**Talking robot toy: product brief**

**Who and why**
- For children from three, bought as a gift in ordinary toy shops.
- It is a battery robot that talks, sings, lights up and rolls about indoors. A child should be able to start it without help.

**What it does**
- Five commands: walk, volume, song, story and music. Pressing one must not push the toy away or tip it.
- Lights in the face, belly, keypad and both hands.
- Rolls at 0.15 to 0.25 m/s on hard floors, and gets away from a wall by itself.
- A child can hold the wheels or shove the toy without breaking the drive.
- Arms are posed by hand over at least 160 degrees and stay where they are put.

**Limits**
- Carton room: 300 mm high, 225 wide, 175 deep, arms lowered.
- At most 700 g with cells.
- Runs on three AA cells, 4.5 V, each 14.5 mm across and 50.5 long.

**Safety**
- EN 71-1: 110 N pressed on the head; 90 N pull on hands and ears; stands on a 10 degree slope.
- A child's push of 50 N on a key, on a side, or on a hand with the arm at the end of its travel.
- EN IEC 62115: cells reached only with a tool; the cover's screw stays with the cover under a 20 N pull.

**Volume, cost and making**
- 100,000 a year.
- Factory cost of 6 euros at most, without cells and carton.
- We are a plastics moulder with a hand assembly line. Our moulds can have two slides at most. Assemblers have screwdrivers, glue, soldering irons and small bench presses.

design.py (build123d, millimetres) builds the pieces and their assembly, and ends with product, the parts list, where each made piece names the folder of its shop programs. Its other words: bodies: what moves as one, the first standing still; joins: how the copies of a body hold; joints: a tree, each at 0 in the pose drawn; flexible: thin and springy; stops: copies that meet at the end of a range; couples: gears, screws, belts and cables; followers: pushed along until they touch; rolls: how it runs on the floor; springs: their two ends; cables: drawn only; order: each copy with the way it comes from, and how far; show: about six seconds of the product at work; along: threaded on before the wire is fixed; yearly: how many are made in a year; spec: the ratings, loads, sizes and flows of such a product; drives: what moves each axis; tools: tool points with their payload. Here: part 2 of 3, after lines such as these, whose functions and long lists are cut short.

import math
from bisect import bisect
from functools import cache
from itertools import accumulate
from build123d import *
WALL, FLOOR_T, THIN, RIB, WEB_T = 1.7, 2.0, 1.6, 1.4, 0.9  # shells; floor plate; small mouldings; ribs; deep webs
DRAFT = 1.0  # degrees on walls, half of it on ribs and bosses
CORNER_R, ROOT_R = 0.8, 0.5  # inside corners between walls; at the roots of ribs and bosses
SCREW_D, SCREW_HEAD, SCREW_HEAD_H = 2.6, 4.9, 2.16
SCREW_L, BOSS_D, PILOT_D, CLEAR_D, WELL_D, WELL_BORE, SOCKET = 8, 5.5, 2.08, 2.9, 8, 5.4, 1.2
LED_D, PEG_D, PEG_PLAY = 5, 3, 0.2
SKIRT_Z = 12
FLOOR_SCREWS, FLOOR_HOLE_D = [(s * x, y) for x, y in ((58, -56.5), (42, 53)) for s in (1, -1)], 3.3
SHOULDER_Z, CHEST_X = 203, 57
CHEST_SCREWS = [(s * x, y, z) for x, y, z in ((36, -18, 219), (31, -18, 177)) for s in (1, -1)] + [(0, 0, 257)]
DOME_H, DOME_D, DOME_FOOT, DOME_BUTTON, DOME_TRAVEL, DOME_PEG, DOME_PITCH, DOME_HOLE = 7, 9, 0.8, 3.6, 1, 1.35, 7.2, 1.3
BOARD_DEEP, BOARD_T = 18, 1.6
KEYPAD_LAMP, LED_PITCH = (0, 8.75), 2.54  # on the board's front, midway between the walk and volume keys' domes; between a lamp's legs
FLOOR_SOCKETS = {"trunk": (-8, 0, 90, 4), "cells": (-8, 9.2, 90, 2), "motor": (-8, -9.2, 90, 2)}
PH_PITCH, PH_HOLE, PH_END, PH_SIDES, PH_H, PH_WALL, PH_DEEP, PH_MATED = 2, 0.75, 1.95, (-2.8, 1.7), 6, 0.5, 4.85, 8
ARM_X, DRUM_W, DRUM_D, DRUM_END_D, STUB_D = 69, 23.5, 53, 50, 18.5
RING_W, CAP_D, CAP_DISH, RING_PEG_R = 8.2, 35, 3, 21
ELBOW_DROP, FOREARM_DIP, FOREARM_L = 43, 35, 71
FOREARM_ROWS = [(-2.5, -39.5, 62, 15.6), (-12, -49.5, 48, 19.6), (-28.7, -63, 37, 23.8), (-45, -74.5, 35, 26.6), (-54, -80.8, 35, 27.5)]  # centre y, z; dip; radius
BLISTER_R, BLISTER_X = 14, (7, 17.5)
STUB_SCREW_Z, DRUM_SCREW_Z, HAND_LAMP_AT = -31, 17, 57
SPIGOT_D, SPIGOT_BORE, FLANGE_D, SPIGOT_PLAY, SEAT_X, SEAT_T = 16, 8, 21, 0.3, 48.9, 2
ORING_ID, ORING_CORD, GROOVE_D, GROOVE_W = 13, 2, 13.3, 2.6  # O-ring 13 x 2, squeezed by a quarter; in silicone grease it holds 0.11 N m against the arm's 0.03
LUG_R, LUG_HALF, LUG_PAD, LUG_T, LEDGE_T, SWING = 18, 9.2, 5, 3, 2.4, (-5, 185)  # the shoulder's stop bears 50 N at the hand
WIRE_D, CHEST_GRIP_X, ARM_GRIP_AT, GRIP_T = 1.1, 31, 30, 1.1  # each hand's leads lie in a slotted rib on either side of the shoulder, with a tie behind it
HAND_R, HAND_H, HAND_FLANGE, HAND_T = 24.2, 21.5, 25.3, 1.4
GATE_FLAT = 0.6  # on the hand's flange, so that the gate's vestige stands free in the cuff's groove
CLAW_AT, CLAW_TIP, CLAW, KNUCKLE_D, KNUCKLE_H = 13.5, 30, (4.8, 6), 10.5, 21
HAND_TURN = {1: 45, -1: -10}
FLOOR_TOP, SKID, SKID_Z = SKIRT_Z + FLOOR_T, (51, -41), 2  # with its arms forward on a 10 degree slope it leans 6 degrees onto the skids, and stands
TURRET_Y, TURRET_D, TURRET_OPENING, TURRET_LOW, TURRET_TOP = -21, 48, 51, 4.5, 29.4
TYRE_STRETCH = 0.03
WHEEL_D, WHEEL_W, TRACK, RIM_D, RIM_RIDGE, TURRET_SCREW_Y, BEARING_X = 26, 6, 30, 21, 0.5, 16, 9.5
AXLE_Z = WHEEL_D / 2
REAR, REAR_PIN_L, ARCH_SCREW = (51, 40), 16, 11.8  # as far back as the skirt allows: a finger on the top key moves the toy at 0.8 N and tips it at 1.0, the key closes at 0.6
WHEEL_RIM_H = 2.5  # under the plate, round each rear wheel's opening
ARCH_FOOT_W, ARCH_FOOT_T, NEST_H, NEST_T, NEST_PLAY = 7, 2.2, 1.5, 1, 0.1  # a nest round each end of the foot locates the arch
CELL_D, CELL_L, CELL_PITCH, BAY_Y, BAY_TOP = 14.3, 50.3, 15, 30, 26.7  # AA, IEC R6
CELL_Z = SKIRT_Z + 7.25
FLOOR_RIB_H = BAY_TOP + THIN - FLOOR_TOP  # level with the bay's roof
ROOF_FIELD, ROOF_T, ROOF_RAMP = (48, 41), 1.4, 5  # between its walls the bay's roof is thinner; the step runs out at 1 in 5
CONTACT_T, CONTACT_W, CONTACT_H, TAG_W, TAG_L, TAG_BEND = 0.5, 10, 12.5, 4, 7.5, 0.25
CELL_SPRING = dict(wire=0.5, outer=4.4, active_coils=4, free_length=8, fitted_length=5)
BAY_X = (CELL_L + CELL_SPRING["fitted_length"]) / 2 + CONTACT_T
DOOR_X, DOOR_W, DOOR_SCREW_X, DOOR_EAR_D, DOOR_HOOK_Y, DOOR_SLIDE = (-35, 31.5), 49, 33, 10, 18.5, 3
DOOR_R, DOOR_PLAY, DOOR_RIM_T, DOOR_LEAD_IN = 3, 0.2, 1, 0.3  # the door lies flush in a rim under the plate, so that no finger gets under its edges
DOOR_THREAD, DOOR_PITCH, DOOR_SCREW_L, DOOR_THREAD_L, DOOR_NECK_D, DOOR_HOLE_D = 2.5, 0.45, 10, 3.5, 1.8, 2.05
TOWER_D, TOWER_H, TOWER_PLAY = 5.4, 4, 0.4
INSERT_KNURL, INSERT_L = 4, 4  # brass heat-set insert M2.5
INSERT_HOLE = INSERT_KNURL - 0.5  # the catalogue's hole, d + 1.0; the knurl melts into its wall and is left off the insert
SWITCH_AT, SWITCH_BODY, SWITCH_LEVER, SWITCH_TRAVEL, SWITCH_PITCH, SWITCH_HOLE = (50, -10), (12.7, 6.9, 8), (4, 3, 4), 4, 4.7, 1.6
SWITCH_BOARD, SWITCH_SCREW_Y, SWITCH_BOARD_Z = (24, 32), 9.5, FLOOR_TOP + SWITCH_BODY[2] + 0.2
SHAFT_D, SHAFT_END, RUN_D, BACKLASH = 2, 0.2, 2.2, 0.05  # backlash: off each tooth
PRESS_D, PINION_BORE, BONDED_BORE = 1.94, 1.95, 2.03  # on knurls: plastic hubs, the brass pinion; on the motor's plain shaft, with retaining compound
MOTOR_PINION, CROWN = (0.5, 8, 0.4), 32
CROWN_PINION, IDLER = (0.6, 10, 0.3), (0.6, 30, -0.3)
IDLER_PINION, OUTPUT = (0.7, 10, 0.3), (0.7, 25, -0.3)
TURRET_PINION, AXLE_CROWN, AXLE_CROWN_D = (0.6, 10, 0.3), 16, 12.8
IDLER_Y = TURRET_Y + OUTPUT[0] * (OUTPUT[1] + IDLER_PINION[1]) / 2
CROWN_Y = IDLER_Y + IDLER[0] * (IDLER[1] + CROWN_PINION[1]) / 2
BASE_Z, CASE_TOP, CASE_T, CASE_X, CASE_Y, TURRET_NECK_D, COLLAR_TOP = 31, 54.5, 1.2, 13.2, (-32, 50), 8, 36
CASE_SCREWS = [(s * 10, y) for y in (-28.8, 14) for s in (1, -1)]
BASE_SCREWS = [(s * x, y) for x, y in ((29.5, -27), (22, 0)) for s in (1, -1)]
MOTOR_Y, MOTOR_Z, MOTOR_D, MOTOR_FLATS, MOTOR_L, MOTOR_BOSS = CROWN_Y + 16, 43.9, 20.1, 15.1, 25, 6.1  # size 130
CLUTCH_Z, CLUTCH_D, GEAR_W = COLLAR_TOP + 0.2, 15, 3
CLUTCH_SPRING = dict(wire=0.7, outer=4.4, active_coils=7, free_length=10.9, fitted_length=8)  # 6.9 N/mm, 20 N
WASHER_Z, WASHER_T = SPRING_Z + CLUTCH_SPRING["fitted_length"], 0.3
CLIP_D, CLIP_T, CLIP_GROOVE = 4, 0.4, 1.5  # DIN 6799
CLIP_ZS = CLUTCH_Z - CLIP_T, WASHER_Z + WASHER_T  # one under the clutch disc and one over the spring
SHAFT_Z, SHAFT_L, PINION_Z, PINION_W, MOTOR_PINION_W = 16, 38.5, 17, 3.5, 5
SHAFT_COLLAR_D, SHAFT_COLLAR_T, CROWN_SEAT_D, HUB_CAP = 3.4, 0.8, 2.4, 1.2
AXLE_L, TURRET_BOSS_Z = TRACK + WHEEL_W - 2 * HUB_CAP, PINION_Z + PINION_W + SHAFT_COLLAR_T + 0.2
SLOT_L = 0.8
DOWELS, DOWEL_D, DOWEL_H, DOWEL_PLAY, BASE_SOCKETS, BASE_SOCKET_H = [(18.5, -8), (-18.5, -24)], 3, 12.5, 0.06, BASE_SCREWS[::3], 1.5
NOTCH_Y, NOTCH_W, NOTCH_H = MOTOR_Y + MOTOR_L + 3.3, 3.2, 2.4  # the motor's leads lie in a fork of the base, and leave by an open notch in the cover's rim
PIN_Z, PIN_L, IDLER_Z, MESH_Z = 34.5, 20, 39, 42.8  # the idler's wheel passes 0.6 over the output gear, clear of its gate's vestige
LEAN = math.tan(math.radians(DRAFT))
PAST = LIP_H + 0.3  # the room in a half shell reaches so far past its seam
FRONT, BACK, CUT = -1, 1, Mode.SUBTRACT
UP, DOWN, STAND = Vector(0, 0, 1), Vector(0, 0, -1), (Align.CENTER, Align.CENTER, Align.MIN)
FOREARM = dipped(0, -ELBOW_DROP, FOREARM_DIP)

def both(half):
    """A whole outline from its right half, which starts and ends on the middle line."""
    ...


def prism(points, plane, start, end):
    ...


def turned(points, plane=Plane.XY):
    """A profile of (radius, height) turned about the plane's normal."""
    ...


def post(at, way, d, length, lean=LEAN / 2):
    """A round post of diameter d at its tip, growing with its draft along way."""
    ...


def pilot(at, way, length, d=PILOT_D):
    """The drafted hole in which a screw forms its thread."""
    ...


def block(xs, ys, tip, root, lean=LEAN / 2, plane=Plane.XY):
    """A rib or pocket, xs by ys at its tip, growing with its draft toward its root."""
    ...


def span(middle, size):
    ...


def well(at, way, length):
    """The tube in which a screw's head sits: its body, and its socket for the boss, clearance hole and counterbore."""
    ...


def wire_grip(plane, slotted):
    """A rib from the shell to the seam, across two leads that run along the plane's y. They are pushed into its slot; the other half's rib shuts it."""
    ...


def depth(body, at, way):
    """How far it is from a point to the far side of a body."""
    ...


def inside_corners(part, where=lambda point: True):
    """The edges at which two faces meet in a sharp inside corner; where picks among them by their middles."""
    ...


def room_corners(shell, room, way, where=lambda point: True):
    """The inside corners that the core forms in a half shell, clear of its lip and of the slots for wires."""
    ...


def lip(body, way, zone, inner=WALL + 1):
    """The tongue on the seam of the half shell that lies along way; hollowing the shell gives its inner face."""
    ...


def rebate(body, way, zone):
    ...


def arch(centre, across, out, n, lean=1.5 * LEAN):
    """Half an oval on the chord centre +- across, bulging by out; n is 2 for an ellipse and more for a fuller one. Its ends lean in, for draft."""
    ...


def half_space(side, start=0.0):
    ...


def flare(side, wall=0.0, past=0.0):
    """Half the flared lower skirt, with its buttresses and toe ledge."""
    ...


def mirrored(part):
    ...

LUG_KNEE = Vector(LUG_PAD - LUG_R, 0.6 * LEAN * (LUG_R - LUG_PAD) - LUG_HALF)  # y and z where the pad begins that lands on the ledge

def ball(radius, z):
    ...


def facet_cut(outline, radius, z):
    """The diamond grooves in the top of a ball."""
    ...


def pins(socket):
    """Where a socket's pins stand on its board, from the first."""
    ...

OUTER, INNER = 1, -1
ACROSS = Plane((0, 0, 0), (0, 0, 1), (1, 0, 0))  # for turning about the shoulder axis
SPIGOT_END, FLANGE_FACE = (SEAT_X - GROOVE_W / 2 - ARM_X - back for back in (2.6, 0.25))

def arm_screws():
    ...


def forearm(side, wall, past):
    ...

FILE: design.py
def blister(wall):
    """The swelling on the outside of the cuff."""
    a, b = FOREARM.from_local_coords((BLISTER_X[0], 0, 18)), FOREARM.from_local_coords((BLISTER_X[1], 0, FOREARM_L - 7))
    length, r = (b - a).length, BLISTER_R - wall
    return turned([(0, 0), (r - 3, 0), (r, length - 1.5 * wall), (r - 1, length + 2 - 1.5 * wall), (r - 6, length + 4.5 - 1.5 * wall), (0, length + 4.5 - 1.5 * wall)], Plane(a, (0, b.Z - a.Z, a.Y - b.Y), b - a)).cut(block((-20, 3), (-90, 20), -120, 0, 0))


@cache
def arm_body(side, wall=0.0):
    """Half an arm as a solid; with a wall, the room inside it."""
    past, w, r, end, cap = PAST * bool(wall), DRUM_W / 2 - wall, DRUM_D / 2 - wall, DRUM_END_D / 2 - wall, CAP_D / 2 - wall
    top, dish = DRUM_W / 2 + RING_W + 0.8, DRUM_W / 2 + RING_W + 0.8 - CAP_DISH - wall
    with BuildPart() as body:
        with BuildSketch(Plane((0, 0, 0), (0, 0, 1), (0, side, 0))):  # drum: radius, and distance from the seam
            with BuildLine():
                ThreePointArc((r, -past), (r - 0.5, w / 2), (end, w - 0.4))
                if side == INNER:
                    Polyline((end, w - 0.4), (0, w + 0.15), (0, -past), (r, -past))
                elif wall:
                    Polyline((end, w - 0.4), (cap, w - 0.4), (cap - 0.15, dish), (0, dish), (0, -past), (r, -past))
                else:
                    Polyline((end, w - 0.4), (cap, w - 0.4), (cap - 0.15, top - 0.5), (cap - 0.6, top), (cap - 1.8, top), (cap - 2.6, dish), (0, dish), (0, 0), (r, 0))
            make_face()
        revolve(axis=Axis.X)
        add(Solid.extrude(Face(arch(Vector(-side * past, 0, -18), Vector(0, STUB_D / 2 - wall, 0), Vector(side * (STUB_D / 2 - wall + past), 0, 0), 2)), DOWN * 31))
        add(forearm(side, wall, past))
        if side == OUTER:
            add(blister(wall))
        if not wall:
            fillet(inside_corners(body.part), ROOT_R)
    return body.part.solid()


def spigot():
    """The hollow spigot that turns in the chest, with its O-ring groove and flange.."""
    r, root, flange, a, b = SPIGOT_D / 2, GROOVE_D / 2, FLANGE_D / 2, SEAT_X + GROOVE_W / 2 - ARM_X, SEAT_X - GROOVE_W / 2 - ARM_X
    return turned([(0, 1 - DRUM_W / 2), (r, 1 - DRUM_W / 2), (r, a + 0.05), (root, a), (root, b), (flange, b - 0.1), (flange, SPIGOT_END + 0.3), (flange - 0.3, SPIGOT_END), (0, SPIGOT_END)], ACROSS)


def spigot_bore(grow=0.0):
    step = SEAT_X + GROOVE_W / 2 + 1.8 - ARM_X
    return turned([(0, SPIGOT_END - 1), (SPIGOT_BORE / 2 + grow, SPIGOT_END - 1), (SPIGOT_BORE / 2 + 0.1 + grow, step - 1.5), (SPIGOT_D / 2 - WALL + grow, step), (SPIGOT_D / 2 - WALL + 0.1 + grow, -5), (0, -5)], ACROSS)


def lug():
    """The cam on the spigot, just inside the chest's end, that ends the arm's swing.."""
    inner, outer = span(CHEST_X - WALL - 0.35 - LUG_T / 2 - ARM_X, LUG_T)
    tip, draft = LUG_KNEE + Vector(-LUG_PAD, LUG_PAD * math.tan(math.radians(-SWING[0]))), 0.6 * LEAN * 25
    with BuildPart() as cam:
        with BuildSketch(Plane.YZ.offset(inner - 1)):
            with BuildLine():
                Polyline((0, -LUG_HALF), LUG_KNEE, tip, (tip.X, -tip.Y), (LUG_KNEE.X, -LUG_KNEE.Y), (0, LUG_HALF))
                ThreePointArc((0, LUG_HALF), (LUG_HALF, 0), (0, -LUG_HALF))
            make_face()
        extrude(amount=LUG_T + 2, dir=(1, 0, 0))
        add(prism([(inner, 0), (inner + draft, -25), (outer - draft, -25), (outer, 0), (outer - draft, 25), (inner + draft, 25)], Plane.XY, -20, 20), mode=Mode.INTERSECT)
    return cam.part


def drum_ribs():
    """They carry the spigot's loads out to the drum's rim.."""
    rib = block(span(0, 1.1), (SPIGOT_D / 2 - 1.2, DRUM_D / 2), -3.5, -DRUM_W / 2, LEAN / 2, Plane.YZ)
    return [rib.rotate(Axis.X, angle) for angle in (50, 130, 230, 310)]


def cuff_seat(past=1.0):
    """The mouth of the cuff, with the groove that catches the hand's flange."""
    mouth, groove = HAND_R + 0.15, HAND_FLANGE + 0.15
    return turned([(0, -7), (mouth - 1.2, -7), (mouth - 1.2, -4.15), (groove, -4.05), (groove, -2.15), (mouth, -2.05), (mouth, past), (0, past)], FOREARM.offset(FOREARM_L))


def lamp_posts(side):
    """The ribs that carry the hand's lamp and grip its leads.."""
    lamp, grip = (Plane(FOREARM.from_local_coords((0, 0, along)), FOREARM.y_dir, (side, 0, 0)) for along in (HAND_LAMP_AT + THIN / 2, ARM_GRIP_AT))
    return [block((-4.5, 4.5), span(0, THIN), 0, 35, LEAN / 2, lamp), wire_grip(grip, side == OUTER)]


@cache
def arm_half(side):
    skin, room, way, screws = arm_body(side), arm_body(side, WALL), Vector(side, 0, 0), arm_screws()
    zone = lambda grow: block((-5, 5), (-70, 70), 8 - grow, HAND_LAMP_AT + grow, 0, FOREARM).fuse(block((-5, 5), (-30, 30), -19 - grow, 30, 0))
    with BuildPart() as inside:
        add(room)
        add(lamp_posts(side) + (drum_ribs() if side == INNER else []), mode=CUT)
        add([post(at, way, BOSS_D, 30) if side == OUTER else well(at, way, 30)[0] for at in screws], mode=CUT)
    with BuildPart() as shell:
        add(skin)
        if side == OUTER:
            add(lip(skin, way, zone, WALL + 0.5))  # in the elbow's thick wall it is a tongue in a groove
        add(inside.part, mode=CUT)
        fillet(room_corners(shell.part, room, way, lambda p: p.X < FOREARM_ROWS[-1][-1] - ROOT_R), ROOT_R)  # all but the blister's hollow
        add(cuff_seat(), mode=CUT)
        if side == OUTER:
            add([pilot(at, way, max(depth(room, at, way), 7)) for at in screws], mode=CUT)
            add([post((DRUM_W / 2, y, 0), -way, PEG_D + PEG_PLAY, WALL + 1, 0) for y in (RING_PEG_R, -RING_PEG_R)], mode=CUT)
            add(block((HAND_R + 0.2, HAND_FLANGE + 0.6), span(0, 2), FOREARM_L - 4.4, FOREARM_L - 1.8, 0, FOREARM))  # key for the hand
        else:
            add([post(at - way * SOCKET, way, WELL_D, SOCKET + 0.5) for at in screws])
            add(rebate(skin, way, zone), mode=CUT)
            add([well(at, way, 30)[1] for at in screws], mode=CUT)
            add([spigot(), lug()])
            add(spigot_bore(), mode=CUT)
        add(post(FOREARM.from_local_coords((0, 0, HAND_LAMP_AT - 1)), FOREARM.z_dir, LED_D + PEG_PLAY, 4, 0), mode=CUT)
    return shell.part


def make_left_arm_outer():
    return arm_half(OUTER)


def make_left_arm_inner():
    return arm_half(INNER)


def make_right_arm_outer():
    return mirrored(arm_half(OUTER))


def make_right_arm_inner():
    return mirrored(arm_half(INNER))


def ring_body():
    return turned([(0, 0), (DRUM_END_D / 2, 0), (DRUM_END_D / 2 - 0.1, 1.1), (CAP_D / 2 + 1.2, RING_W + 0.4), (0, RING_W + 0.4)])


def make_shoulder_ring():
    r, bore = DRUM_END_D / 2, CAP_D / 2 + 0.1
    with BuildPart() as ring:
        add(ring_body())
        add(turned([(0, -1), (r - 1.4, -1), (r - 1.4, 0.3), (bore, RING_W - 1.2), (bore, RING_W + 1), (0, RING_W + 1)]), mode=CUT)
        reach = turned([(0, -WALL), (r, -WALL), (r, 0.4), (CAP_D / 2 + 1.2, RING_W - 0.3), (0, RING_W - 0.3)])
        add([post((0, y, -WALL), UP, PEG_D, RING_W + WALL).intersect(reach).solid() for y in (RING_PEG_R, -RING_PEG_R)])
    return ring.part


def claw():
    """One finger about z: a round knuckle and a square nail, bevelled outside."""
    a, b = CLAW[0] / 2, CLAW[1] / 2
    ring = lambda inner, outer, half, z: Wire.make_polygon([(inner, -half, z), (outer, -half, z), (outer, half, z), (inner, half, z)])
    with BuildPart() as finger:
        add(post((0, 0, KNUCKLE_H), DOWN, KNUCKLE_D, KNUCKLE_H - 9, LEAN))
        fillet(finger.edges().sort_by(Axis.Z)[-1], 2.2)
        add(Solid.make_loft([ring(-a - 0.3, a + 0.3, b + 0.3, 16), ring(-a, a, b, CLAW_TIP - 3), ring(0.3 - a, a - 1.8, b - 0.4, CLAW_TIP)], ruled=True))
    return finger.part


def make_hand():
    centre, foot = HAND_H - HAND_R, -3.9
    with BuildSketch() as field:
        Circle(HAND_R - 5)
    with BuildPart() as hand:
        add(ball(HAND_R, centre))
        split(bisect_by=Plane.XY.offset(foot + 1.6))
        add(turned([(0, foot), (HAND_FLANGE, foot), (HAND_FLANGE, foot + 1.6), (0, foot + 1.6)]))  # flange
        split(bisect_by=Plane.YZ.offset(HAND_FLANGE - GATE_FLAT), keep=Keep.BOTTOM)
        add(facet_cut(field.face(), HAND_R, centre), mode=CUT)
        with PolarLocations(CLAW_AT, 4):
            add(claw())
            add([post((0, 0, KNUCKLE_H - 2.2), DOWN, KNUCKLE_D - 4.4, 12), block(span(0, CLAW[0] - 3), span(0, CLAW[1] - 3), CLAW_TIP - 3, 12, LEAN)], mode=CUT)
        add([ball(HAND_R - HAND_T, centre), post((0, 0, centre), DOWN, 2 * (HAND_R - HAND_T), 3, 0)], mode=CUT)
        with Locations((0, 0, foot)), Locations(*[Rot(0, 0, 90 - 90 * s - turn) * Pos(HAND_FLANGE, 0) for s, turn in HAND_TURN.items()]):  # a notch for the key in either arm
            Box(2 * (HAND_FLANGE - HAND_R - 0.05), 2.3, 4, mode=CUT)
    return hand.part


# ================================================================ floor plate, battery bay and rear wheels
CELL_YS = [BAY_Y + k * CELL_PITCH for k in (-1, 0, 1)]
TAGS = [(1, CELL_YS[0]), (-1, BAY_Y - CELL_PITCH / 2), (1, BAY_Y + CELL_PITCH / 2), (-1, CELL_YS[2])]  # end of the bay and y: plus, two bridges, minus


def bay(grow):
    return block(span(0, 2 * (BAY_X + grow)), span(BAY_Y, 3 * CELL_PITCH + 2 * grow), BAY_TOP + grow, SKIRT_Z + (1 if grow else -1))


def tower_slot(grow):
    """The room in which the door's tower slides, under the insert; grown, the hood over it."""
    low, top = SKIRT_Z + (1 if grow else -1), SKIRT_Z + TOWER_H + grow
    with BuildPart() as slot:
        with BuildSketch(Plane((DOOR_SCREW_X, BAY_Y, low))):
            with Locations((DOOR_SLIDE / 2, 0)):
                SlotCenterToCenter(DOOR_SLIDE, TOWER_D + TOWER_PLAY + 2 * (grow + LEAN * (top - low)))
        extrude(amount=top - low, taper=DRAFT)
    return slot.part


def door_recess(grow):
    """The room in which the door lies and slides; grown, the rim round it."""
    with BuildPart() as recess:
        with BuildSketch(Plane((DOOR_SLIDE / 2, BAY_Y, SKIRT_Z))):
            with Locations((sum(DOOR_X) / 2, 0)):
                RectangleRounded(DOOR_X[1] - DOOR_X[0] + DOOR_SLIDE, DOOR_W, DOOR_R)
            with Locations((DOOR_SCREW_X, 0)):
                SlotCenterToCenter(DOOR_SLIDE, DOOR_EAR_D)
            offset(amount=DOOR_PLAY + grow)
        extrude(amount=-THIN, taper=DRAFT if grow else -DRAFT)
    return recess.part


def wheel_slot(x, y, grow):
    """The opening for a rear wheel; grown, the rim under the plate that carries the wheel's load round it."""
    top, low, taper = (FLOOR_TOP - 1, SKIRT_Z - WHEEL_RIM_H, DRAFT) if grow else (FLOOR_TOP + 1, SKIRT_Z - WHEEL_RIM_H - 1, -DRAFT)
    with BuildPart() as slot:
        with BuildSketch(Plane((x, y, top))):
            RectangleRounded(WHEEL_W + 1.2 + 2 * grow, WHEEL_D + 1.6 + 2 * grow, 1.5 + grow)
        extrude(amount=low - top, taper=taper)
    return slot.part


def arch_nest(x, y, way):
    """Half a ring, with a lead-in, round one end of a wheel arch's foot."""
    r = ARCH_FOOT_W / 2 + NEST_PLAY
    ring = turned([(r, -0.5), (r + NEST_T, -0.5), (r + NEST_T, NEST_H), (r + 0.4, NEST_H), (r, NEST_H - 0.4)], Plane((x, y, FLOOR_TOP)))
    return ring.intersect(block((x, x + way * 10), span(y, 20), FLOOR_TOP + 5, SKIRT_Z, 0)).solid()


def floor_outline():
    """The skirt's opening at the hem, less a gap."""
    cuts = [flare(side, WALL + 0.4, 1).intersect(Face.make_rect(200, 200, Plane.XY.offset(SKIRT_Z + 0.3))).faces()[0].intersect(half_space(side)).faces()[0] for side in (FRONT, BACK)]
    return cuts[0].fuse(cuts[1]).clean().faces()[0].translate((0, 0, -0.3))


def floor_ribs(s):
    """A beam from the skirt's front lug, past the gearbox's two bosses, to the battery bay."""
    (x, y), (front, rear) = FLOOR_SCREWS[0], BASE_SCREWS[::2]
    way = [(x - 4, y + 4, 2), (*front, FLOOR_RIB_H - 2), (*rear, FLOOR_RIB_H), (rear[0], BAY_Y - 1.5 * CELL_PITCH - THIN / 2, FLOOR_RIB_H)]
    ribs = []
    for (x0, y0, h0), (x1, y1, h1), thick in zip(way, way[1:], (RIB, RIB, 1.7 * RIB)):
        along = Vector(s * (x1 - x0), y1 - y0)
        plane = Plane((s * x0, y0, FLOOR_TOP), along)
        slope = prism([(-1, -1), (along.length + 1, -1), (along.length + 1, h1), (-1, h0)], Plane(plane.origin, along, along.cross(UP)), -2, 2)
        ribs.append(block((0, along.length), span(0, thick), FLOOR_RIB_H + 1, -0.5, LEAN / 2, plane).intersect(slope).solid())
    return ribs


def turret_ring():
    """The rim that stiffens the turret's opening, with the radius at its root."""
    inner, outer = TURRET_OPENING / 2, TURRET_OPENING / 2 + RIB
    with BuildPart() as ring:
        add(turned([(inner, -1), (outer + 1, -1), (outer + 1, 0), (outer, 0), (outer - 0.1, 3), (inner, 3)], Plane((0, TURRET_Y, FLOOR_TOP))))
        fillet(inside_corners(ring.part), ROOT_R)
    return ring.part


def make_floor_plate():
    bosses = [(x, y, BASE_Z) for x, y in BASE_SCREWS] + [(SWITCH_AT[0], SWITCH_AT[1] + s * SWITCH_SCREW_Y, SWITCH_BOARD_Z) for s in (1, -1)]  # the switch's case lies between its two
    skids, high = [Plane((s * SKID[0], SKID[1], SKID_Z)) for s in (1, -1)], SKIRT_Z - SKID_Z
    wheels = [(s * REAR[0], REAR[1]) for s in (1, -1)]
    with BuildPart() as plate:
        extrude(floor_outline(), FLOOR_T, dir=UP)
        add([bay(THIN), door_recess(DOOR_RIM_T), *floor_ribs(1), *floor_ribs(-1)])
        add(block(span(0, ROOF_FIELD[0]), span(BAY_Y, ROOF_FIELD[1]), BAY_TOP + ROOF_T, BAY_TOP + THIN, ROOF_RAMP), mode=CUT)
        add([block(span(s * 7, RIB), (20, 42), BASE_Z, BAY_TOP + 1) for s in (1, -1)])  # the motor's end of the gearbox rests on these
        add([post(boss, DOWN, BOSS_D, boss[2] - SKIRT_Z - 1) for boss in bosses])
        add([turned([(0, 0), (1.4, 0), (2.1, 0.7), (3.6, high), (0, high)], skid) for skid in skids])
        for x, y in wheels:
            add([block(span(x, REAR_PIN_L + 2), span(y, 5), AXLE_Z - 2.8, SKIRT_Z + 0.5), wheel_slot(x, y, RIB)])
        fillet(inside_corners(plate.part, lambda p: abs(p.Z - (SKIRT_Z + FLOOR_TOP) / 2) > 0.5), ROOT_R)
        add(door_recess(0), mode=CUT)
        rim = min(plate.faces().filter_by(Plane.XY), key=lambda face: abs(face.center().Z - SKIRT_Z + THIN))
        chamfer(rim.inner_wires()[0].edges(), DOOR_LEAD_IN)
        add(turret_ring())
        add(post((0, TURRET_Y, 0), UP, TURRET_OPENING, 30, 0), mode=CUT)
        room = bay(0)
        add(room.fillet(CORNER_R, [e for e in room.edges() if (e @ 0.5).Z > SKIRT_Z and abs((e @ 0.5).X) < 1]), mode=CUT)  # the contacts lie in the corners at its ends
        add([block((-21, 21), span(BAY_Y + s * CELL_PITCH / 2, RIB), CELL_Z + 3, BAY_TOP + 0.5) for s in (1, -1)])  # cradles
        fillet(inside_corners(plate.part, lambda p: abs(p.Z - BAY_TOP) < 0.01 and abs(p.X) < BAY_X - 3 and abs(p.Y - BAY_Y) < CELL_PITCH), ROOT_R)
        add([block((s * BAY_X, s * (BAY_X - 2 * CONTACT_T)), span(y, TAG_W + 0.3), BAY_TOP - 1, BAY_TOP + 3, 0) for s, y in TAGS], mode=CUT)
        add([pilot(boss, DOWN, boss[2] - FLOOR_TOP) for boss in bosses], mode=CUT)
        seat, end = (DOOR_SCREW_X, BAY_Y, SKIRT_Z + TOWER_H), INSERT_L + 1.5
        add([tower_slot(RIB), post(Vector(seat) + UP * (end + RIB), DOWN, 2 * INSERT_KNURL, end + RIB - 0.5)])
        add([tower_slot(0), turned([(0, 0), (INSERT_HOLE / 2, 0), (INSERT_HOLE / 2 - 0.05, end), (0, end)], Plane(seat))], mode=CUT)
        add([block((DOOR_X[0] - 0.2, DOOR_X[0] + THIN + DOOR_SLIDE + 0.3), span(BAY_Y + s * DOOR_HOOK_Y, 6.5), SKIRT_Z - 1, FLOOR_TOP + 1, 0) for s in (1, -1)], mode=CUT)
        add([turned([(0, 2), (0.9, 2), (2, high + FLOOR_T), (0, high + FLOOR_T)], skid) for skid in skids], mode=CUT)
        for x, y in wheels:
            add([arch_nest(x + way * ARCH_SCREW, y, way) for way in (1, -1)])
            add(wheel_slot(x, y, 0), mode=CUT)
            add([post((x - REAR_PIN_L / 2 - 0.2, y, AXLE_Z), (1, 0, 0), SHAFT_D + 0.1, REAR_PIN_L + 0.4, 0), block(span(x, REAR_PIN_L + 0.4), span(y, SHAFT_D + 0.1), AXLE_Z, FLOOR_TOP + 1, 0)], mode=CUT)
        add(block(span(SWITCH_AT[0], SWITCH_LEVER[1] + 1), span(SWITCH_AT[1], SWITCH_LEVER[0] + SWITCH_TRAVEL + 1), SKIRT_Z - 1, FLOOR_TOP + 1, 0), mode=CUT)
        for screws, d in ((FLOOR_SCREWS, FLOOR_HOLE_D), (arch_screws(), CLEAR_D)):
            with Locations(*[(x, y, SKIRT_Z) for x, y in screws]):
                Cylinder(d / 2, FLOOR_T, align=STAND, mode=CUT)
    return plate.part


def make_switch_board():
    with BuildPart() as board:
        with BuildSketch():
            Rectangle(*SWITCH_BOARD)
            with GridLocations(0, 2 * SWITCH_SCREW_Y, 1, 2):
                Circle(CLEAR_D / 2, mode=CUT)
            with GridLocations(0, SWITCH_PITCH, 1, 3):
                Circle(SWITCH_HOLE / 2, mode=CUT)
            with Locations(*[pin for socket in FLOOR_SOCKETS.values() for pin in pins(socket)]):
                Circle(PH_HOLE / 2, mode=CUT)
        extrude(amount=BOARD_T)
    return board.part


def arch_screws():
    return [(s * REAR[0] + t * ARCH_SCREW, REAR[1]) for s in (1, -1) for t in (1, -1)]


def arch_body(wall):
    """The hood over a rear wheel, or the room in it; z = 0 is the floor plate's top."""
    r, half, axle = WHEEL_D / 2 + 1 + THIN - wall, WHEEL_W / 2 + 1 + THIN - wall, AXLE_Z - FLOOR_TOP
    return turned([(0, -half + 0.2), (r - 0.1, -half + 0.2), (r, 0), (r - 0.1, half - 0.2), (0, half - 0.2)], Plane((0, 0, axle), (0, 1, 0), (1, 0, 0))).intersect(block(span(0, 2 * half - 1.1), (-20, 20), r, -wall / 2, LEAN)).solid()


def make_wheel_arch():
    with BuildPart() as hood:
        add(arch_body(0))
        fillet(hood.edges().filter_by(lambda edge: (edge @ 0.5).Z > WHEEL_D / 3 and abs((edge @ 0.5).X) > WHEEL_W / 2), CORNER_R + THIN)
        with BuildSketch():
            SlotCenterToCenter(2 * ARCH_SCREW, ARCH_FOOT_W)
        extrude(amount=ARCH_FOOT_T)
        add([post((x, 0, 8.5), DOWN, BOSS_D, 7.5) for x in (ARCH_SCREW, -ARCH_SCREW)])
        fillet(inside_corners(hood.part), ROOT_R)
        add(arch_body(THIN), mode=CUT)
        fillet(inside_corners(hood.part, lambda p: p.Z > WHEEL_D / 3), CORNER_R)
        add([pilot((x, 0, 0), UP, 7) for x in (ARCH_SCREW, -ARCH_SCREW)], mode=CUT)
    return hood.part


def make_battery_door():
    with BuildPart() as door:
        with BuildSketch(Plane.XY.offset(-THIN)):
            with Locations((sum(DOOR_X) / 2, 0)):
                RectangleRounded(DOOR_X[1] - DOOR_X[0], DOOR_W, DOOR_R)
            with Locations((DOOR_SCREW_X, 0)):
                Circle(DOOR_EAR_D / 2)
                Circle(DOOR_HOLE_D / 2, mode=CUT)
        extrude(amount=THIN)
        r, room = TOWER_D / 2, CLEAR_D / 2
        add(turned([(room, 0), (r, 0), (r - 0.05, TOWER_H - 0.3), (r - 0.35, TOWER_H), (room + 0.05, TOWER_H)], Plane((DOOR_SCREW_X, 0, 0))))  # it bears on the insert
        x, high = DOOR_X[0], FLOOR_T + 0.2
        hook = [(x, -0.5), (x + THIN, -0.5), (x + THIN - 0.1, high + RIB), (x - DOOR_SLIDE + 0.2, high + RIB), (x - DOOR_SLIDE + 0.2, high + 0.4), (x - 1.5, high), (x, high)]
        add([prism(hook, Plane.XZ, *span(s * DOOR_HOOK_Y, 6)) for s in (1, -1)])
    return door.part


def contact_outline(wide, tag):
    """A contact's blank: corners (x, y, radius), with the bay's roof at y = 0."""
    a, b = wide / 2, TAG_W / 2
    return [(-a, -CONTACT_H, 1.5), (a, -CONTACT_H, 1.5), (a, 0, 0.8), (b, 0, 0), (b, tag, 0.8), (-b, tag, 0.8), (-b, 0, 0), (-a, 0, 0.8)]


TAG_HOLE, BRIDGE_TAG = (0, TAG_L - 1.7, 1.4), 4.5
TAG_ALLOWANCE = (TAG_BEND + CONTACT_T / 2) * math.pi / 2

def contact_blank(wide, tag):
    with BuildPart() as plate:
        with BuildSketch() as blank:
            corners = contact_outline(wide, tag)
            Polygon(*[c[:2] for c in corners], align=None)
            for x, y, r in corners:
                if r:
                    fillet(blank.vertices().sort_by_distance((x, y, 0))[0], r)
            if tag == TAG_L:
                with Locations(TAG_HOLE[:2]):
                    Circle(TAG_HOLE[2] / 2, mode=CUT)
        extrude(amount=CONTACT_T)
    return plate.part


def contact(wide, tag):
    """As fitted: its tag has gone through the bay's roof and is folded over the end wall."""
    blank, bend = contact_blank(wide, tag), Axis((0, THIN, -TAG_BEND), (-1, 0, 0))
    with BuildPart() as plate:
        add(blank.split(Plane.XZ.offset(-THIN), Keep.TOP))
        revolve(plate.faces().sort_by(Axis.Y)[-1], bend, 90)
        add(blank.split(Plane.XZ.offset(-THIN - TAG_ALLOWANCE), Keep.BOTTOM).translate((0, -TAG_ALLOWANCE, 0)).rotate(bend, 90))
    return plate.part


def make_end_contact():
    return contact(CONTACT_W, TAG_L)


def make_bridge_contact():
    return contact(CONTACT_W + CELL_PITCH, BRIDGE_TAG)


def coil(spring):
    return tube(spring["outer"], spring["outer"] - 2 * spring["wire"], spring["fitted_length"])


def make_cell_spring():
    return coil(CELL_SPRING)


def make_clutch_spring():
    return coil(CLUTCH_SPRING)


def wheel(d, bore, ridge, inward, cap=0.0):
    """A dished wheel about z; its hub reaches inward, and with a cap its bore is blind."""
    r, w, hub = d / 2, WHEEL_W / 2, 2.6
    tread = [(r - 0.7, -w), (r - 0.05, 0.7 - w), (r, 0), (r - 0.05, w - 0.7), (r - 0.7, w)] if not ridge else [(r, -w), (r, -1), (r + ridge, -0.7), (r + ridge, 0.7), (r, 1), (r, w)]
    end = [(0, w), (0, w - cap), (bore / 2, w - cap)] if cap else [(bore / 2, w)]
    with BuildPart() as part:
        with BuildSketch(Plane.YZ):
            Polygon((bore / 2, 0.3 - w - inward), (bore / 2 + 0.3, -w - inward), (hub, -w - inward), (hub + 0.1, -0.8), (r - 1.8, -0.8), (r - 1.7, -w), *tread, (r - 1.7, w), (r - 1.8, 0.8), (hub + 0.1, 0.8), (hub, w), *end, align=None)
        revolve(axis=Axis.Z)
    return part.part


def make_rear_wheel():
    return wheel(WHEEL_D, RUN_D, 0, 0)


def make_drive_wheel():
    return wheel(RIM_D, PRESS_D, RIM_RIDGE, 1.3, HUB_CAP)


def make_tyre():
    r, w, seat = WHEEL_D / 2, WHEEL_W / 2, RIM_D / 2 * (1 - TYRE_STRETCH)
    with BuildPart() as tyre:
        with BuildSketch(Plane.YZ):
            Polygon((seat, -w), (r - 0.8, -w), (r, 0.8 - w), (r, w - 0.8), (r - 0.8, w), (seat, w), (seat, 1), (seat + RIM_RIDGE, 0.7), (seat + RIM_RIDGE, -0.7), (seat, -1), align=None)
        revolve(axis=Axis.Z)
    return tyre.part


# ================================================================ turret and gearbox, inside
def bearing_ribs(root):
    return [block(span(x, THIN), (-4.5, 4.5), 0, root) for x in (BEARING_X, -BEARING_X)]


def axle_bore():
    return post((-BEARING_X - 2, 0, 0), (1, 0, 0), RUN_D, 2 * BEARING_X + 4, 0)


def make_turret_body():
    """z = 0 is the drive axle."""
    r, top, neck, foot = TURRET_D / 2, TURRET_TOP - AXLE_Z, CLIP_ZS[0] - 0.2 - AXLE_Z, TURRET_BOSS_Z - AXLE_Z
    with BuildPart() as body:
        with BuildSketch(Plane.YZ):
            Polygon((r - THIN, 0), (r, 0), (r - 0.3, top - 1), (r - 1.3, top), (TURRET_NECK_D / 2, top), (TURRET_NECK_D / 2 - 0.06, neck - 0.4), (TURRET_NECK_D / 2 - 0.46, neck), (RUN_D / 2 + 0.13, neck),
                    (RUN_D / 2, foot + 0.25), (RUN_D / 2 + 0.25, foot), (2.35, foot), (2.45, top - THIN), (r - THIN - 0.8, top - THIN), (r - THIN - 0.27, top - THIN - 0.5), align=None)
        revolve(axis=Axis.Z)
        add(bearing_ribs(top - 1))
        add(axle_bore(), mode=CUT)
        for y in (TURRET_SCREW_Y, -TURRET_SCREW_Y):
            add(post((0, y, -SOCKET), UP, BOSS_D, top))
            add(pilot((0, y, -SOCKET), UP, top - THIN + SOCKET), mode=CUT)
    return body.part


def make_turret_cover():
    r, low = TURRET_D / 2, TURRET_LOW - AXLE_Z
    with BuildPart() as cover:
        with BuildSketch(Plane.YZ) as section:
            Polygon((0, low), (r - 0.15, low), (r, 0), (r - THIN, 0), (r - THIN - 0.12, low + THIN), (0, low + THIN), align=None)
            fillet(section.vertices().sort_by_distance((r, low, 0))[0], 2.4)
            fillet(section.vertices().sort_by_distance((r - THIN, low + THIN, 0))[0], 0.6)
        revolve(axis=Axis.Z)
        add(bearing_ribs(low + 1))
        add(axle_bore(), mode=CUT)
        with BuildSketch(Plane.XY.offset(low - 1)):
            with GridLocations(TRACK, 0, 2, 1):
                RectangleRounded(WHEEL_W + 1, WHEEL_D - 2.2, 1.5)
        extrude(amount=THIN + 1.5, mode=CUT)
        for y in (TURRET_SCREW_Y, -TURRET_SCREW_Y):
            body, bore = well((0, y, -SOCKET), DOWN, -low)
            add(body.intersect(block((-9, 9), (-30, 30), 1, low + 1, 0)).solid())
            add(bore, mode=CUT)
    return cover.part


def involute(angle):
    return math.tan(angle) - angle


def half_tooth(gear, radius):
    """Half the angle that a 20 degree involute tooth takes up at a radius, and its pressure angle there."""
    module, teeth, shift = gear
    standard = math.radians(20)
    angle = math.acos(min(module * teeth / 2 * math.cos(standard) / radius, 1))
    return (math.pi / 2 + 2 * shift * math.tan(standard) - BACKLASH / module) / teeth + involute(standard) - involute(angle), angle


def tip_radius(gear):
    module, teeth, shift = gear
    return module * (teeth / 2 + min(1 + shift, 1.15))


def spur(gear, z, width, turn=0.0):
    """A spur gear about z, with a tooth at the angle turn."""
    module, teeth, shift = gear
    pitch = module * teeth / 2
    root, tip = pitch - module * (1.25 - shift), tip_radius(gear)
    base = max(pitch * math.cos(math.radians(20)), root + 0.02)
    edges = []
    for k in range(teeth):
        at = lambda r, s, n=k: Vector(r, 0, z).rotate(Axis.Z, turn + 360 * n / teeth + s * math.degrees(half_tooth(gear, max(r, base))[0]))
        flank_of = lambda s: [at(r, s) for r in (base, (base + tip) / 2, tip)]
        rise, fall = flank_of(-1), flank_of(1)[::-1]
        edges += [Edge.make_line(at(root, -1), rise[0]), Edge.make_three_point_arc(*rise), Edge.make_line(rise[2], fall[0]), Edge.make_three_point_arc(*fall), Edge.make_line(fall[2], at(root, 1)), Edge.make_line(at(root, 1), at(root, -1, k + 1))]
    return Solid.extrude(Face(Wire(edges)), UP * width)


def crown_reach(pinion):
    """How far the tips and the roots of a crown gear's teeth lie from its pinion's axis."""
    module, teeth, shift = pinion
    return module * (teeth / 2 + shift - 1), module * (teeth / 2 + shift + 1.1)


def crown_teeth(pinion, teeth, radii):
    """Crown teeth that point down at a pinion whose axis lies in z = 0, with a gap on +x. At each radius they are the rack that suits the pinion."""
    tip, root = crown_reach(pinion)
    rings = []
    for r in radii:
        rolling = r * pinion[1] / teeth
        half, angle = half_tooth(pinion, rolling)
        thick = lambda h: 2 * math.pi * r / teeth - 2 * rolling * half + 2 * (h - rolling) * math.tan(angle) - 0.3 * pinion[0]
        low = tip + max(0.25 - thick(tip), 0) / (2 * math.tan(angle))
        high = root + 0.05
        wide = min(thick(high), 2 * math.pi * r / teeth - 0.25)
        rings.append(Wire.make_polygon([(r, -thick(low) / 2, low), (r, thick(low) / 2, low), (r, wide / 2, high), (r, -wide / 2, high)]))
    tooth = Solid.make_loft(rings, ruled=True)
    return [tooth.rotate(Axis.Z, 360 * (k + 0.5) / teeth) for k in range(teeth)]


def bore(d, start, end, lead_in=0.25):
    return turned([(0, start), (d / 2 + lead_in, start), (d / 2, start + lead_in), (d / 2, end), (0, end)])


def make_motor_pinion():
    with BuildPart() as pinion:
        add(spur(MOTOR_PINION, 0, MOTOR_PINION_W))
        add(bore(BONDED_BORE, 0, MOTOR_PINION_W), mode=CUT)
    return pinion.part


CROWN_TOP = crown_reach(MOTOR_PINION)[1] + RIB


def make_crown_gear():
    """z = 0 is the motor's axis."""
    root, foot = crown_reach(MOTOR_PINION)[1], MESH_Z - 0.3 - MOTOR_Z
    with BuildPart() as gear:
        with Locations((0, 0, root)):
            Cylinder(8.85, RIB, align=STAND)
        add(crown_teeth(MOTOR_PINION, CROWN, (7.85, 8.3, 8.75)))
        add(spur(CROWN_PINION, foot, root - foot, 18))
        add(bore(RUN_D, foot, CROWN_TOP), mode=CUT)
    return gear.part


IDLER_W = 2.2


def make_idler_gear():
    with BuildPart() as gear:
        add(spur(IDLER_PINION, 0, MESH_Z - IDLER_Z, 18))
        add(spur(IDLER, MESH_Z - IDLER_Z, IDLER_W))
        add(bore(RUN_D, 0, MESH_Z - IDLER_Z + IDLER_W), mode=CUT)
    return gear.part


def make_output_gear():
    with BuildPart() as gear:
        add(spur(OUTPUT, 0, GEAR_W))
        add(bore(RUN_D, 0, GEAR_W), mode=CUT)
    return gear.part


def make_clutch_disc():
    r = CLUTCH_D / 2
    with BuildPart() as disc:
        with BuildSketch(Plane.YZ):
            Polygon((PRESS_D / 2 + 0.25, 0), (r, 0), (r, GEAR_W), (r - 1.2, GEAR_W), (r - 1.3, THIN), (2.7, THIN), (2.6, GEAR_W - 0.2), (PRESS_D / 2, GEAR_W - 0.2), (PRESS_D / 2, 0.25), align=None)
        revolve(axis=Axis.Z)
    return disc.part


def make_turret_pinion():
    with BuildPart() as pinion:
        add(spur(TURRET_PINION, 0, PINION_W))
        add(bore(PINION_BORE, 0, PINION_W), mode=CUT)
    return pinion.part


AXLE_HUB = BEARING_X - THIN / 2 - 0.25


def make_axle_crown_gear():
    """z = 0 is the upright shaft's axis."""
    root = crown_reach(TURRET_PINION)[1]
    with BuildPart() as gear:
        with Locations((0, 0, root)):
            Cylinder(AXLE_CROWN_D / 2, RIB, align=STAND)
        add(post((0, 0, AXLE_HUB), DOWN, 5, AXLE_HUB - root - 1))
        add(crown_teeth(TURRET_PINION, AXLE_CROWN, (4.85, 5.5, 6.2)))
        add(bore(CROWN_SEAT_D - SHAFT_D + PRESS_D, root, AXLE_HUB), mode=CUT)
    return gear.part


def rod(length):
    with BuildPart() as part:
        Cylinder(SHAFT_D / 2, length, align=STAND)
        chamfer(part.edges().filter_by(GeomType.CIRCLE), SHAFT_END)
    return part.part


def headed(length, steps):
    """The profile (radius, height) of a shaft with chamfered ends, and with steps of (diameter, height) between them."""
    r, c = SHAFT_D / 2, SHAFT_END
    return [(0, 0), (r - c, 0), (r, c), *((d / 2, z) for d, z in steps), (r, length - c), (r - c, length), (0, length)]


def collar(z):
    return [(SHAFT_COLLAR_D, z), (SHAFT_COLLAR_D, z + SHAFT_COLLAR_T), (SHAFT_D, z + SHAFT_COLLAR_T)]


PINION_STOP, CROWN_START, CROWN_STOP = PINION_Z + PINION_W - SHAFT_Z, AXLE_L / 2 - AXLE_HUB, AXLE_L / 2 - crown_reach(TURRET_PINION)[1]
SHAFT_PROFILE = headed(SHAFT_L, [(SHAFT_D, PINION_STOP), *collar(PINION_STOP)])
AXLE_PROFILE = headed(AXLE_L, [(SHAFT_D, CROWN_START), (CROWN_SEAT_D, CROWN_START + 0.5), (CROWN_SEAT_D, CROWN_STOP), *collar(CROWN_STOP)])
SHAFT_KNURLS = [(z - SHAFT_Z, z - SHAFT_Z + w) for z, w in ((PINION_Z, PINION_W - 0.3), (CLUTCH_Z + 0.3, GEAR_W - 0.5))]
SHAFT_GROOVES = [(z - SHAFT_Z, z - SHAFT_Z + CLIP_T + 0.05) for z in (CLIP_ZS[0], CLIP_ZS[1] - 0.05)]
AXLE_KNURLS = [(0.5, 5.5), (CROWN_START + 0.6, CROWN_STOP - 0.3), (AXLE_L - 5.5, AXLE_L - 0.5)]


def make_upright_shaft():
    with BuildPart() as shaft:
        add(turned(SHAFT_PROFILE))
        add([turned([(CLIP_GROOVE / 2, start), (SHAFT_D, start), (SHAFT_D, end), (CLIP_GROOVE / 2, end)]) for start, end in SHAFT_GROOVES], mode=CUT)
    return shaft.part


def make_drive_axle():
    with BuildPart() as axle:
        add(turned(AXLE_PROFILE))
    return axle.part


BASE_TOP, PIN_SEAT = BASE_Z + THIN, SHAFT_D + 0.04  # the gears' pins are shut in between base and cover


def motor_cradle(root):
    """Ribs that hold the motor by its two bearings and by its flats, from the base or from the cover."""
    flat = MOTOR_Z + math.copysign(MOTOR_FLATS / 2, root - MOTOR_Z)
    ends = [block((-4.6, 4.6), span(y, RIB), MOTOR_Z, root).cut(post((0, y - 2, MOTOR_Z), (0, 1, 0), MOTOR_BOSS + 0.1, 4, 0)) for y in (MOTOR_Y - 0.8, MOTOR_Y + MOTOR_L + 0.8)]
    return ends + [block((-6, 6), span(MOTOR_Y + y, RIB), flat, root) for y in (4, 16)]


def locators(pair, d):
    """A circle at the first of two places, and at the second a slot that points at the first."""
    first, second = map(Vector, pair)
    with BuildSketch() as outlines:
        with Locations(first):
            Circle(d / 2)
        SlotCenterPoint(second, second + (first - second).normalized() * SLOT_L / 2, d)
    return outlines.sketch


def make_gear_base():
    with BuildPart() as base:
        with BuildSketch(Plane.XY.offset(BASE_Z)) as outline:
            Polygon(*both([(0, CASE_Y[1] + 3.2), (CASE_X + 3.2, CASE_Y[1] + 3.2), (CASE_X + 3.2, 9), (25.5, 4.5), (34.3, -29), (18, CASE_Y[0] - 3.2), (0, CASE_Y[0] - 3.2)])[::-1], align=None)
            fillet(outline.vertices(), 3)
            with Locations(*BASE_SCREWS):
                Circle(FLOOR_HOLE_D / 2, mode=CUT)
        extrude(amount=THIN)
        seat = BOSS_D + 2 * DOWEL_PLAY
        with BuildSketch(Plane.XY.offset(BASE_Z - BASE_SOCKET_H)):
            add(locators(BASE_SOCKETS, seat + 2))
            add(locators(BASE_SOCKETS, seat), mode=CUT)
        extrude(amount=BASE_SOCKET_H)
        chamfer([edge for rim in base.faces().group_by(Axis.Z)[0] for edge in rim.inner_wires()[0].edges()], 0.4)
        add(post((0, TURRET_Y, COLLAR_TOP), DOWN, TURRET_NECK_D + 3.5, COLLAR_TOP - BASE_Z - 1))
        add(turned([(0, BASE_Z), (TURRET_NECK_D / 2 + 0.5, BASE_Z), (TURRET_NECK_D / 2 + 0.12, BASE_Z + 0.4), (TURRET_NECK_D / 2 + 0.08, COLLAR_TOP), (0, COLLAR_TOP)], Plane((0, TURRET_Y, 0))), mode=CUT)
        for y, top in ((IDLER_Y, IDLER_Z - 0.2), (CROWN_Y, MESH_Z - 0.5)):
            add(post((0, y, top), DOWN, 4.2, top - BASE_Z - 1))
            add(bore(PIN_SEAT, -top, -PIN_Z).mirror(Plane.XY).translate((0, y, 0)), mode=CUT)
        for x, y in CASE_SCREWS:
            add(post((x, y, CASE_TOP), DOWN, BOSS_D, CASE_TOP - BASE_Z - 1))
            add(pilot((x, y, CASE_TOP), DOWN, CASE_TOP - BASE_TOP), mode=CUT)
        add(motor_cradle(BASE_Z + 1))
        r = DOWEL_D / 2
        add([turned([(0, -1), (r, -1), (r, 0), (r - 0.1, DOWEL_H - 1), (r - 0.7, DOWEL_H), (0, DOWEL_H)], Plane((x, y, BASE_TOP))) for x, y in DOWELS])
        add([block((CASE_X + 1.9, CASE_X + 3), span(NOTCH_Y + s * (WIRE_D + 0.55), 1.1), BASE_TOP + NOTCH_H, BASE_TOP - 0.5) for s in (1, -1)])
    return base.part


def case_body(grow):
    with BuildPart() as body:
        add(block(span(0, 2 * (CASE_X + grow)), (CASE_Y[0] - grow, CASE_Y[1] + grow), CASE_TOP + grow, BASE_TOP - (0 if grow else 1), LEAN))
        fillet(body.edges().filter_by(lambda e: abs(e.tangent_at(0.5).Z) > 0.9), 1.5 + grow)
    return body.part


def wire_notch():
    return block((CASE_X - 1, CASE_X + 3), span(NOTCH_Y, NOTCH_W), BASE_TOP + NOTCH_H, BASE_TOP - 1, 3 * LEAN)


def make_gear_cover():
    with BuildPart() as cover:
        add(case_body(CASE_T))
        with BuildSketch(Plane.XY.offset(BASE_TOP)):
            for x, y in DOWELS:
                SlotCenterPoint((x - math.copysign(3, x), y), (x, y), DOWEL_D + 3.5)
        extrude(amount=THIN + 0.4)
        with BuildSketch(Plane.XY.offset(BASE_TOP)):
            add(locators(DOWELS, DOWEL_D + DOWEL_PLAY))
        extrude(amount=3, mode=CUT)
        chamfer([edge for hole in cover.faces().sort_by(Axis.Z)[0].inner_wires() for edge in hole.edges()], 0.5)
        add([case_body(0), wire_notch()], mode=CUT)
        over_crown = MOTOR_Z + CROWN_TOP + 0.2
        for y, foot, d, lead_in in ((TURRET_Y, CLIP_ZS[1] + CLIP_T + 0.7, RUN_D, 0.9), (IDLER_Y, MESH_Z + IDLER_W + 0.3, PIN_SEAT, 0.5), (CROWN_Y, over_crown, PIN_SEAT, 0.5)):
            add(post((0, y, foot), UP, 3.4 + 2 * lead_in, CASE_TOP + 1 - foot))
            add(bore(d, foot, PIN_Z + PIN_L + 0.3, lead_in).translate((0, y, 0)), mode=CUT)
        add(block((-2, 2), span(CROWN_Y + 7.5, CASE_T), over_crown, CASE_TOP + 1))  # it keeps the crown from lifting off the motor's pinion
        add(motor_cradle(CASE_TOP + 1))
        with BuildSketch(Plane.XY.offset(CASE_TOP - 0.5)):
            with Locations(*CASE_SCREWS):
                Circle(CLEAR_D / 2)
        extrude(amount=3, mode=CUT)
    return cover.part


# ================================================================ bought parts
def screw(shank):
    """A pan head with a cross recess, on a shank of (radius, height) from the tip up."""
    head = SCREW_HEAD / 2
    with BuildPart() as part:
        add(turned([(0, shank[0][1]), *shank, (head, 0), (head, 1.25), (head - 0.8, SCREW_HEAD_H), (0, SCREW_HEAD_H)]))
        with Locations((0, 0, SCREW_HEAD_H)):
            Box(2.6, 0.6, 2.4, mode=CUT)
            Box(0.6, 2.6, 2.4, mode=CUT)
    return part.part


def make_screw():
    return screw([(0.25, -SCREW_L), (SCREW_D / 2, PILOT_D - SCREW_L), (SCREW_D / 2, 0)])


def make_door_screw():
    r, neck, tip, end = DOOR_THREAD / 2, DOOR_NECK_D / 2, -DOOR_SCREW_L, DOOR_THREAD_L - DOOR_SCREW_L
    return screw([(r - 0.3, tip), (r, tip + 0.3), (r, end), (neck, end), (neck, 0)])


def tube(outside, inside, high):
    with BuildPart() as part:
        Cylinder(outside / 2, high, align=STAND)
        Cylinder(inside / 2, high, align=STAND, mode=CUT)
    return part.part


def make_door_insert():
    with BuildPart() as insert:
        add(tube(INSERT_HOLE, DOOR_THREAD, INSERT_L).translate((0, 0, -INSERT_L)))
    return insert.part


def make_gear_pin():
    return rod(PIN_L)


def make_wheel_pin():
    return rod(REAR_PIN_L)


def make_thrust_washer():
    return tube(16, 8.4, BASE_Z - TURRET_TOP)


def make_spring_washer():
    return tube(5, 2.2, WASHER_T)


def make_shaft_clip():
    with BuildPart() as clip:
        add(tube(CLIP_D, CLIP_GROOVE, CLIP_T))
        Box(CLIP_D, 1.28, CLIP_T, align=(Align.MIN, Align.CENTER, Align.MIN), mode=CUT)
    return clip.part


TIE_W, TIE_T, TIE_HEAD = 2.5, 1, (5, 4.7, 3.6)
SPEAKER_TIE = Vector(CHEST_SCREWS[3][0], 8, CHEST_SCREWS[3][2])  # on the lower right screw well, round it and the speaker's leads
SPEAKER_TIE_R = (WELL_D + (SPEAKER_TIE.Y + TIE_W / 2 - CHEST_SCREWS[3][1] + SOCKET) * LEAN + WIRE_D + 0.1) / 2


def cable_tie(r):
    """Drawn shut to the radius r, round what runs along y."""
    with BuildPart() as tie:
        with Locations((-r - TIE_T / 2, 0, -r - TIE_HEAD[2] / 2)):
            Box(*TIE_HEAD)
            fillet(tie.edges().filter_by(Axis.Z), 1)
            fillet(tie.faces().sort_by(Axis.Z)[0].edges(), TIE_T / 3)
            Box(2 * TIE_T, TIE_W + 0.6, TIE_HEAD[2], mode=CUT)  # the slot for the tail
            Box(TIE_T, TIE_W, TIE_HEAD[2])  # the tail, cut flush
        with BuildSketch(Plane.XZ):
            Circle(r + TIE_T)
            Rectangle(r + TIE_T, r + TIE_T, align=Align.MAX)
            Circle(r, mode=CUT)
            Rectangle(r, r, align=Align.MAX, mode=CUT)
        extrude(amount=TIE_W / 2, both=True)
    return tie.part


def make_cable_tie():
    return cable_tie(WIRE_D + 0.1)


def make_speaker_tie():
    return cable_tie(SPEAKER_TIE_R)


def ph_block(poles, inset, low, high):
    return block(span(0, (poles - 1) * PH_PITCH + 2 * (PH_END - inset)), (PH_SIDES[0] + inset, PH_SIDES[1] - inset), low, high, 0)


def ph_key(play):
    """The rib on a plug that lets it in one way only."""
    return block(span(0, 1.2 + play), (PH_SIDES[1] - 1, PH_SIDES[1] + play), PH_H - 3.5 - play, PH_H + 1, 0)


def socket(poles):
    with BuildPart() as header:
        add(ph_block(poles, 0, 0, PH_H))
        add([ph_block(poles, PH_WALL, PH_H - PH_DEEP, PH_H), ph_key(0.2)], mode=CUT)
        with Locations((0, 0, -3.4)), GridLocations(PH_PITCH, 0, poles, 1):
            Box(0.5, 0.5, 3.4, align=STAND)
    return header.part


def plug(poles):
    with BuildPart() as housing:
        add([ph_block(poles, PH_WALL, PH_H - PH_DEEP, PH_MATED), ph_block(poles, 0.05, PH_MATED - 1.2, PH_MATED), ph_key(0)])
    return housing.part


def make_socket():
    return socket(2)


def make_plug():
    return plug(2)


def make_speaker_socket():
    return socket(3)


def make_speaker_plug():
    return plug(3)


def make_trunk_socket():
    return socket(4)


def make_trunk_plug():
    return plug(4)


def make_friction_ring():
    with BuildPart() as ring:
        Torus((ORING_ID + ORING_CORD) / 2, ORING_CORD / 2)
    return ring.part


def make_cell():
    r = CELL_D / 2
    with BuildPart() as cell:
        add(turned([(0, 0), (r - 0.4, 0), (r, 0.5), (r, CELL_L - 1.7), (r - 0.4, CELL_L - 1.2), (2.55, CELL_L - 1.2), (2.55, CELL_L), (0, CELL_L)]))
    return cell.part


def make_lamp():
    with BuildPart() as lamp:
        Cylinder(2.9, 1, align=STAND)
        Cylinder(LED_D / 2, 6.1, align=STAND)
        with Locations((0, 0, 6.1)):
            Sphere(LED_D / 2)
        with Locations((0, 0, -4)), GridLocations(LED_PITCH, 0, 2, 1):
            Box(0.5, 0.5, 4, align=STAND)
    return lamp.part


MOTOR_TAB_X, MOTOR_SHAFT_L = 6.6, 9


def make_motor():
    with BuildPart() as motor:
        for less, top, length in ((0, 0, MOTOR_L - 5), (1, 5 - MOTOR_L, 5)):  # can and end cap
            with BuildSketch(Plane.XY.offset(top)):
                Circle((MOTOR_D - less) / 2)
                Rectangle(MOTOR_D + 1, MOTOR_FLATS - less, mode=Mode.INTERSECT)
            extrude(amount=-length)
        fillet(motor.faces().sort_by(Axis.Z)[-1].edges(), 0.9)
        Cylinder(MOTOR_BOSS / 2, 1.6, align=STAND)
        Cylinder(SHAFT_D / 2 + 0.02, 5.2, mode=CUT)
        with Locations((0, 0, -MOTOR_L - 1.5)):
            Cylinder(MOTOR_BOSS / 2, 1.5, align=STAND)
        with Locations((MOTOR_TAB_X, 0, -MOTOR_L - 3), (-MOTOR_TAB_X, 0, -MOTOR_L - 3)):
            Box(0.4, 2, 3, align=STAND)
    return motor.part


def make_motor_shaft():
    with BuildPart() as shaft:
        with Locations((0, 0, -2.5)):
            Cylinder(SHAFT_D / 2, MOTOR_SHAFT_L + 2.5, align=STAND)
        chamfer(shaft.edges().group_by(Axis.Z)[-1], 0.2)
    return shaft.part


def make_key_switch():
    """The dome's foot, with two pegs for the board and a vent, and the thin cone that springs its button back."""
    r, button, knee = DOME_D / 2, DOME_BUTTON / 2 + 0.05, DOME_FOOT + DOME_TRAVEL + 0.4
    with BuildPart() as foot:
        add(turned([(2.4, 0), (r, 0), (r, DOME_FOOT), (2.7, DOME_FOOT), (button + 0.3, knee), (button, knee), (2.4, DOME_FOOT)]))
        Box(1, DOME_D, DOME_FOOT / 2, align=STAND, mode=CUT)
        with Locations((0, 0, -BOARD_T - 0.6)), GridLocations(DOME_PITCH, 0, 2, 1):
            Cylinder(DOME_PEG / 2, BOARD_T + 0.6, align=STAND)
    return foot.part


def make_key_plunger():
    """The dome's button; the carbon pill is its lower face."""
    with BuildPart() as button:
        with Locations((0, 0, DOME_TRAVEL)):
            Cylinder(DOME_BUTTON / 2, DOME_H - DOME_TRAVEL, align=STAND)
        chamfer(button.faces().sort_by(Axis.Z)[-1].edges(), 0.15)
    return button.part


def make_power_switch():
    """It stands on its board at z = 0, and slides along x."""
    long, wide, high = SWITCH_BODY
    with BuildPart() as body:
        Box(long - 0.4, wide - 0.4, high, align=STAND)
        with Locations((0, 0, 0.8)):
            Box(long, wide, high - 0.8, align=STAND)  # the steel frame folded round it
        with Locations((0, 0, high)):
            Box(SWITCH_LEVER[0] + SWITCH_TRAVEL + 0.2, SWITCH_LEVER[1] + 0.2, 2, mode=CUT)
        with Locations((0, 0, -1.2)), GridLocations(SWITCH_PITCH, 0, 3, 1):
            Box(1.2, 0.4, 4)
    return body.part


def make_power_lever():
    with BuildPart() as lever:
        with Locations((-SWITCH_TRAVEL / 2, 0, SWITCH_BODY[2] - 0.95)):
            Box(*SWITCH_LEVER[:2], SWITCH_LEVER[2] + 0.95, align=STAND)
    return lever.part


SPEAKER_D = 36  # outside diameter
SPEAKER_H = 5.5  # depth over all
SPEAKER_RIM = 2.4  # width of the gasket on the rim
SPEAKER_RIM_H = 0.7  # gasket thickness
SPEAKER_TRAY = 3  # basket depth, rim to floor
SPEAKER_FLOOR = 29  # diameter of the basket's floor
SPEAKER_CUP = 16  # magnet cup diameter
SPEAKER_VENT = 3  # vents in the floor


def make_speaker_basket():
    a, b, g = SPEAKER_D / 2 - SPEAKER_RIM - 0.8, SPEAKER_FLOOR / 2, -SPEAKER_RIM_H
    with BuildPart() as basket:
        with BuildSketch(Plane.XZ):  # 0.5 mm sheet, pressed to a tray with a flat rim
            with BuildLine():
                Polyline((0, -SPEAKER_TRAY), (b, -SPEAKER_TRAY), (a, g), (SPEAKER_D / 2, g), (SPEAKER_D / 2, g - 0.5), (a + 0.5, g - 0.5), (b + 0.4, -SPEAKER_TRAY - 0.5), (0, -SPEAKER_TRAY - 0.5), close=True)
            make_face()
        revolve(axis=Axis.Z)
        with PolarLocations((SPEAKER_CUP + SPEAKER_FLOOR) / 4, 6):
            Cylinder(SPEAKER_VENT / 2, 100, mode=Mode.SUBTRACT)
        with Locations((0, 0, -SPEAKER_H)):
            Cylinder(SPEAKER_CUP / 2, SPEAKER_H - SPEAKER_TRAY, align=(Align.CENTER, Align.CENTER, Align.MIN))  # the magnet in its cup
        fillet(basket.edges().group_by(Axis.Z)[0], 0.5)
    return basket.part
